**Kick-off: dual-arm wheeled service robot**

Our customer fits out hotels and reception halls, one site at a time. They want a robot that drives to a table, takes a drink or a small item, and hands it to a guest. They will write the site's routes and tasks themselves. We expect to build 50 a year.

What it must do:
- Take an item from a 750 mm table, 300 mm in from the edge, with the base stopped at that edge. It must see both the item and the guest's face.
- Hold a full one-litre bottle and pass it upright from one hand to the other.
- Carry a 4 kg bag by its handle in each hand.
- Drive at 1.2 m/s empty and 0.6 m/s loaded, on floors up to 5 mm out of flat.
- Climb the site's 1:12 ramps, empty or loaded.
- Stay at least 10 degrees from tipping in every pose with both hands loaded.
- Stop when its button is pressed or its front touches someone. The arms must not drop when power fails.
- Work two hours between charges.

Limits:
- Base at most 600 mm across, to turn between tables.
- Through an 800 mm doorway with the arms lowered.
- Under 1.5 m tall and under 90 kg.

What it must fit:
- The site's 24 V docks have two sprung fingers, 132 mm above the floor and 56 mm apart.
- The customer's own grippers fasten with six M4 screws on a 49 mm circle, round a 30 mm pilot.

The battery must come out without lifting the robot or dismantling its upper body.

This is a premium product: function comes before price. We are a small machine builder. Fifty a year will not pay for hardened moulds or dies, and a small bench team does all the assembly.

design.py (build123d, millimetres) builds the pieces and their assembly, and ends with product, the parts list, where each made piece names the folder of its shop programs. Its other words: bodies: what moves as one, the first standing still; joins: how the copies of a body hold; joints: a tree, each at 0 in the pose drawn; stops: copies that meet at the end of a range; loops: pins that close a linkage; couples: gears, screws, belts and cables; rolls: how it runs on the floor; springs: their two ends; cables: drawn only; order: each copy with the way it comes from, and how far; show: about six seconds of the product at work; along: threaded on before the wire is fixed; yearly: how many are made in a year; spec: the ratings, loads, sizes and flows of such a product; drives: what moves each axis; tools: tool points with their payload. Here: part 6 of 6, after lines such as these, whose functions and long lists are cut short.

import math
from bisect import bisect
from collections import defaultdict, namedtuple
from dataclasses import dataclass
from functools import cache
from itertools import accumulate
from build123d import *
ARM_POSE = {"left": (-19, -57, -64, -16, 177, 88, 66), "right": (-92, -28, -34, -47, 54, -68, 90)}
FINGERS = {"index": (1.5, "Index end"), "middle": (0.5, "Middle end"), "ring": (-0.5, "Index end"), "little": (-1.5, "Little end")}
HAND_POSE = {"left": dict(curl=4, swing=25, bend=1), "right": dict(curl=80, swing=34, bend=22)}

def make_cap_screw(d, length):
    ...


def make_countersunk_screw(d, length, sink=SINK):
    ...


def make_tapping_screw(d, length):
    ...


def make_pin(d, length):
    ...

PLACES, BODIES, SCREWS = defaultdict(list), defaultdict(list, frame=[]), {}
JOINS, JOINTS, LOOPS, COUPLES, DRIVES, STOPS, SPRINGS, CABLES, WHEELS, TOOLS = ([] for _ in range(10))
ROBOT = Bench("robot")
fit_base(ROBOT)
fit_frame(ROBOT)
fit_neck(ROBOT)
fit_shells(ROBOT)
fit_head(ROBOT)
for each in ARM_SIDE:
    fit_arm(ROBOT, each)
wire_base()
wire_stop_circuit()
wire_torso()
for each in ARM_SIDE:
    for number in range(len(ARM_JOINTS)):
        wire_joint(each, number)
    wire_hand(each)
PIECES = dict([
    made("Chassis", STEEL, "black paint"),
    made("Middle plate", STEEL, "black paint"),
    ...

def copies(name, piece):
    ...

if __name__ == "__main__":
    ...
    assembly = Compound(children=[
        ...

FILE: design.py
        *copies("Cap screw M2.5x35", make_cap_screw(2.5, 35)),  # Cap screw M2.5x35
        *copies("Cap screw M2.5x40", make_cap_screw(2.5, 40)),  # Cap screw M2.5x40
        *copies("Cap screw M2.5x6", make_cap_screw(2.5, 6)),  # Cap screw M2.5x6
        *copies("Cap screw M2x12", make_cap_screw(2, 12)),  # Cap screw M2x12
        *copies("Cap screw M2x22", make_cap_screw(2, 22)),  # Cap screw M2x22
        *copies("Cap screw M2x6", make_cap_screw(2, 6)),  # Cap screw M2x6
        *copies("Cap screw M2x8", make_cap_screw(2, 8)),  # Cap screw M2x8
        *copies("Cap screw M3x10", make_cap_screw(3, 10)),  # Cap screw M3x10
        *copies("Cap screw M3x12", make_cap_screw(3, 12)),  # Cap screw M3x12
        *copies("Cap screw M3x20", make_cap_screw(3, 20)),  # Cap screw M3x20
        *copies("Cap screw M3x40", make_cap_screw(3, 40)),  # Cap screw M3x40
        *copies("Cap screw M3x6", make_cap_screw(3, 6)),  # Cap screw M3x6
        *copies("Cap screw M3x8", make_cap_screw(3, 8)),  # Cap screw M3x8
        *copies("Cap screw M4x10", make_cap_screw(4, 10)),  # Cap screw M4x10
        *copies("Cap screw M5x16", make_cap_screw(5, 16)),  # Cap screw M5x16
        *copies("Cap screw M6x16", make_cap_screw(6, 16)),  # Cap screw M6x16
        *copies("Cap screw M6x20", make_cap_screw(6, 20)),  # Cap screw M6x20
        *copies("Cap screw M8x16", make_cap_screw(8, 16)),  # Cap screw M8x16
        *copies("Countersunk screw M2.5x12", make_countersunk_screw(2.5, 12)),  # Countersunk screw M2.5x12
        *copies("Countersunk screw M2.5x16", make_countersunk_screw(2.5, 16)),  # Countersunk screw M2.5x16
        *copies("Countersunk screw M2.5x8", make_countersunk_screw(2.5, 8)),  # Countersunk screw M2.5x8
        *copies("Countersunk screw M3x16", make_countersunk_screw(3, 16)),  # Countersunk screw M3x16
        *copies("Countersunk screw M3x8", make_countersunk_screw(3, 8)),  # Countersunk screw M3x8
        *copies("Countersunk screw M4x16", make_countersunk_screw(4, 16)),  # Countersunk screw M4x16
        *copies("Countersunk screw M4x20", make_countersunk_screw(4, 20)),  # Countersunk screw M4x20
        *copies("Countersunk screw M6x20", make_countersunk_screw(6, 20)),  # Countersunk screw M6x20
        *copies("Pin 2x10", make_pin(2, 10)),  # Pin 2x10
        *copies("Pin 2x16", make_pin(2, 16)),  # Pin 2x16
        *copies("Pin 3x10", make_pin(3, 10)),  # Pin 3x10
        *copies("Pin 3x8", make_pin(3, 8)),  # Pin 3x8
        *copies("Pin 4x10", make_pin(4, 10)),  # Pin 4x10
        *copies("Pin 5x12", make_pin(5, 12)),  # Pin 5x12
        *copies("Pin 5x18", make_pin(5, 18)),  # Pin 5x18
        *copies("Pin 8x40", make_pin(8, 40)),  # Pin 8x40
        *copies("Pin 12x16", make_pin(12, 16)),  # Pin 12x16
        *copies("Tapping screw 2.2x6.5", make_tapping_screw(2.2, 6.5)),  # Tapping screw 2.2x6.5
        *copies("Tapping screw 2.2x9.5", make_tapping_screw(2.2, 9.5)),  # Tapping screw 2.2x9.5
        *copies("Tapping screw 2.9x13", make_tapping_screw(2.9, 13)),  # Tapping screw 2.9x13
        *copies("Tapping screw 2.9x9.5", make_tapping_screw(2.9, 9.5)),  # Tapping screw 2.9x9.5
    ])


def arm_at(arm, *angles):
    """Joint values for these angles from the straight arm."""
    return {f"{arm} J{k}": angle - drawn for k, (angle, drawn) in enumerate(zip(angles, ARM_POSE[arm]), 1)}


def hand_at(arm, curl, swing, bend):
    drawn = HAND_POSE[arm]
    return {**{f"{arm} {finger}": curl - drawn["curl"] for finger in FINGERS}, f"{arm} thumb swing": swing - drawn["swing"], f"{arm} thumb bend": bend - drawn["bend"]}


product = {
    "name": "Dual-arm wheeled service robot",
    "yearly": 50,
    "pieces": PIECES,
    "bodies": dict(BODIES),
    "joins": JOINS,
    "joints": JOINTS,
    "stops": STOPS,
    "springs": SPRINGS,
    "loops": LOOPS,
    "couples": COUPLES,
    "drives": DRIVES,
    "tools": TOOLS,
    # With the arms hanging, no castor lifts under 14 degrees fore or aft, or 195 N of drive. As drawn it tips at 16 degrees, and at 10 with both hands fully loaded or one loaded arm stretched out.
    # The computer works out the centre of mass, and keeps it within 90 of the base's axis: it refuses both loaded arms stretched ahead or behind, where 4 and 3 degrees would be left.
    # Within 30 it drives at 1.5 m/s: at a friction of 0.5 the tyres take 140 N, and the brakes stop it in 0.7 m. It takes a 1:12 ramp only so, at 0.7 m/s.
    # Within 75, as when loaded as drawn, it drives on the level at 0.7 m/s: the tyres take 105 N, and the brakes stop it in 0.2 m.
    "rolls": {"along": [0, -1, 0], "wheels": WHEELS},
    # Rails
    #   24 V battery, 60 A: battery (protection board, worked by the main switch; 80 A fuse) - plug - first contactor and power board.
    #     The charge contacts reach the battery's charge port through the charge module, and are dead off the dock.
    #   24 V drives, 60 A: two contactors in series - F1, F2 25 A arms, F3 30 A wheel driver, F4 15 A brake chopper, which holds the rail under 31 V.
    #     Each arm controller keeps its arm under 25 A: both shoulder motors at their rating take 21 A, one at its peak 19 A.
    #     Only the shoulder plug, of 30 A, carries J2's current. Beyond J2 a 15 A fuse guards the smaller plugs, and the controller stays under it: J3 and J4 at their rating take 13 A.
    #     The tool board bridges CAN to RS485 and feeds the hand, 2 A at the peak; its 3 A fuse, reached through the flange's bore, guards the sockets, the wrist loop and the hand's wires.
    #   24 V logic, F5 10 A: relay K1 - navigation board, safety relay, converter. The power button pulls K1 in; the computer reads the button, and holds K1 until it has parked and shut down.
    #   12 V, 10 A from the converter: computer, network switch, USB hub, head servos.
    # Stop: both contacts of the stop button, and the bumper with its end resistor, go to the safety relay; a cut lead counts as pressed.
    #   At once the relay drops the run lines to the wheel driver and the arm controllers, which brake to rest, and the head servos' 12 V.
    #   After 1 s it drops both contactors: the spring brakes of the wheels and of J1 to J7 close, as they do whenever the power fails. Only the reset button starts it again,
    #   and only if both mirror contacts have closed.
    # Start: the relay closes the first contactor, and K2 for 0.2 s: the link between the contactors precharges the drive rail through F7 (1.5 A, slow) and R1. The second closes only on the board's READY signal,
    #   and the run lines rise only once both mirror contacts have opened; else the relay drops both again. The run lines do not reach the power board.
    # Loads. Battery, contact, speaker, joint motor and joint bus wires are drawn pole by pole; every other lead is drawn as one sheath for all its cores
    #   J1 to J7: a driver board in each joint feeds its motor (three wires) and its brake (two-core lead); both encoder chips sit on that board.
    #     Plus, minus and the CAN pair run from the arm controller, board to board through the hollow shafts and the bus plugs, to the tool board.
    #   Hands: tool board - socket - wrist loop - hand controller - one lead to each of six actuators with its sensors. The teach buttons go to the tool board.
    #   Wheels: wheel driver - one lead to each hub motor with its encoder and brake; CAN from the navigation board.
    #   Lidar, floor camera, three sonars, LED tapes: one lead each to the navigation board. Ethernet joins it, both arm controllers and the computer.
    #   Head: USB hub - pan servo - tilt servo; USB to the camera, and to the microphone board, which drives the speaker.
    #   Port panel: Ethernet to the network switch; HDMI and both USB to the computer.
    "cables": CABLES,
    "order": ROBOT.steps,
    "show": [
        {"move": {"roll": 350, "head pan": 20, "head tilt": 30, **arm_at("left", -33, -69, -81, -33, 145, 23, 100), **hand_at("left", 0, 85, 0),
                  **arm_at("right", -83, -13, -40, -74, 61, -39, 124), **hand_at("right", 0, 30, 0)}, "seconds": 1.4},
        {"move": hand_at("left", 40, 85, 15), "seconds": 0.6},
        {"move": {"head pan": 0, "head tilt": 24, **arm_at("left", -40, -54, -42, -70, 138, 7, 80), **arm_at("right", -85, -43, -29, -76, 93, -23, 97), **hand_at("right", 0, 85, 0)}, "seconds": 1.1},
        {"move": {**hand_at("right", 40, 85, 15), **hand_at("left", 0, 85, 0)}, "seconds": 0.6},
        {"move": {"head pan": -35, "head tilt": -10, **arm_at("right", -67, -34, -61, -52, 159, -25, 61), **arm_at("left", 10, -45, -64, -40, 150, 50, 66)}, "seconds": 1.2},
        {"move": {**hand_at("right", 0, 30, 0), **hand_at("left", 60, 25, 0)}, "seconds": 0.6},
    ],
    "spec": {"grams": 70000, "volts": 24},
}
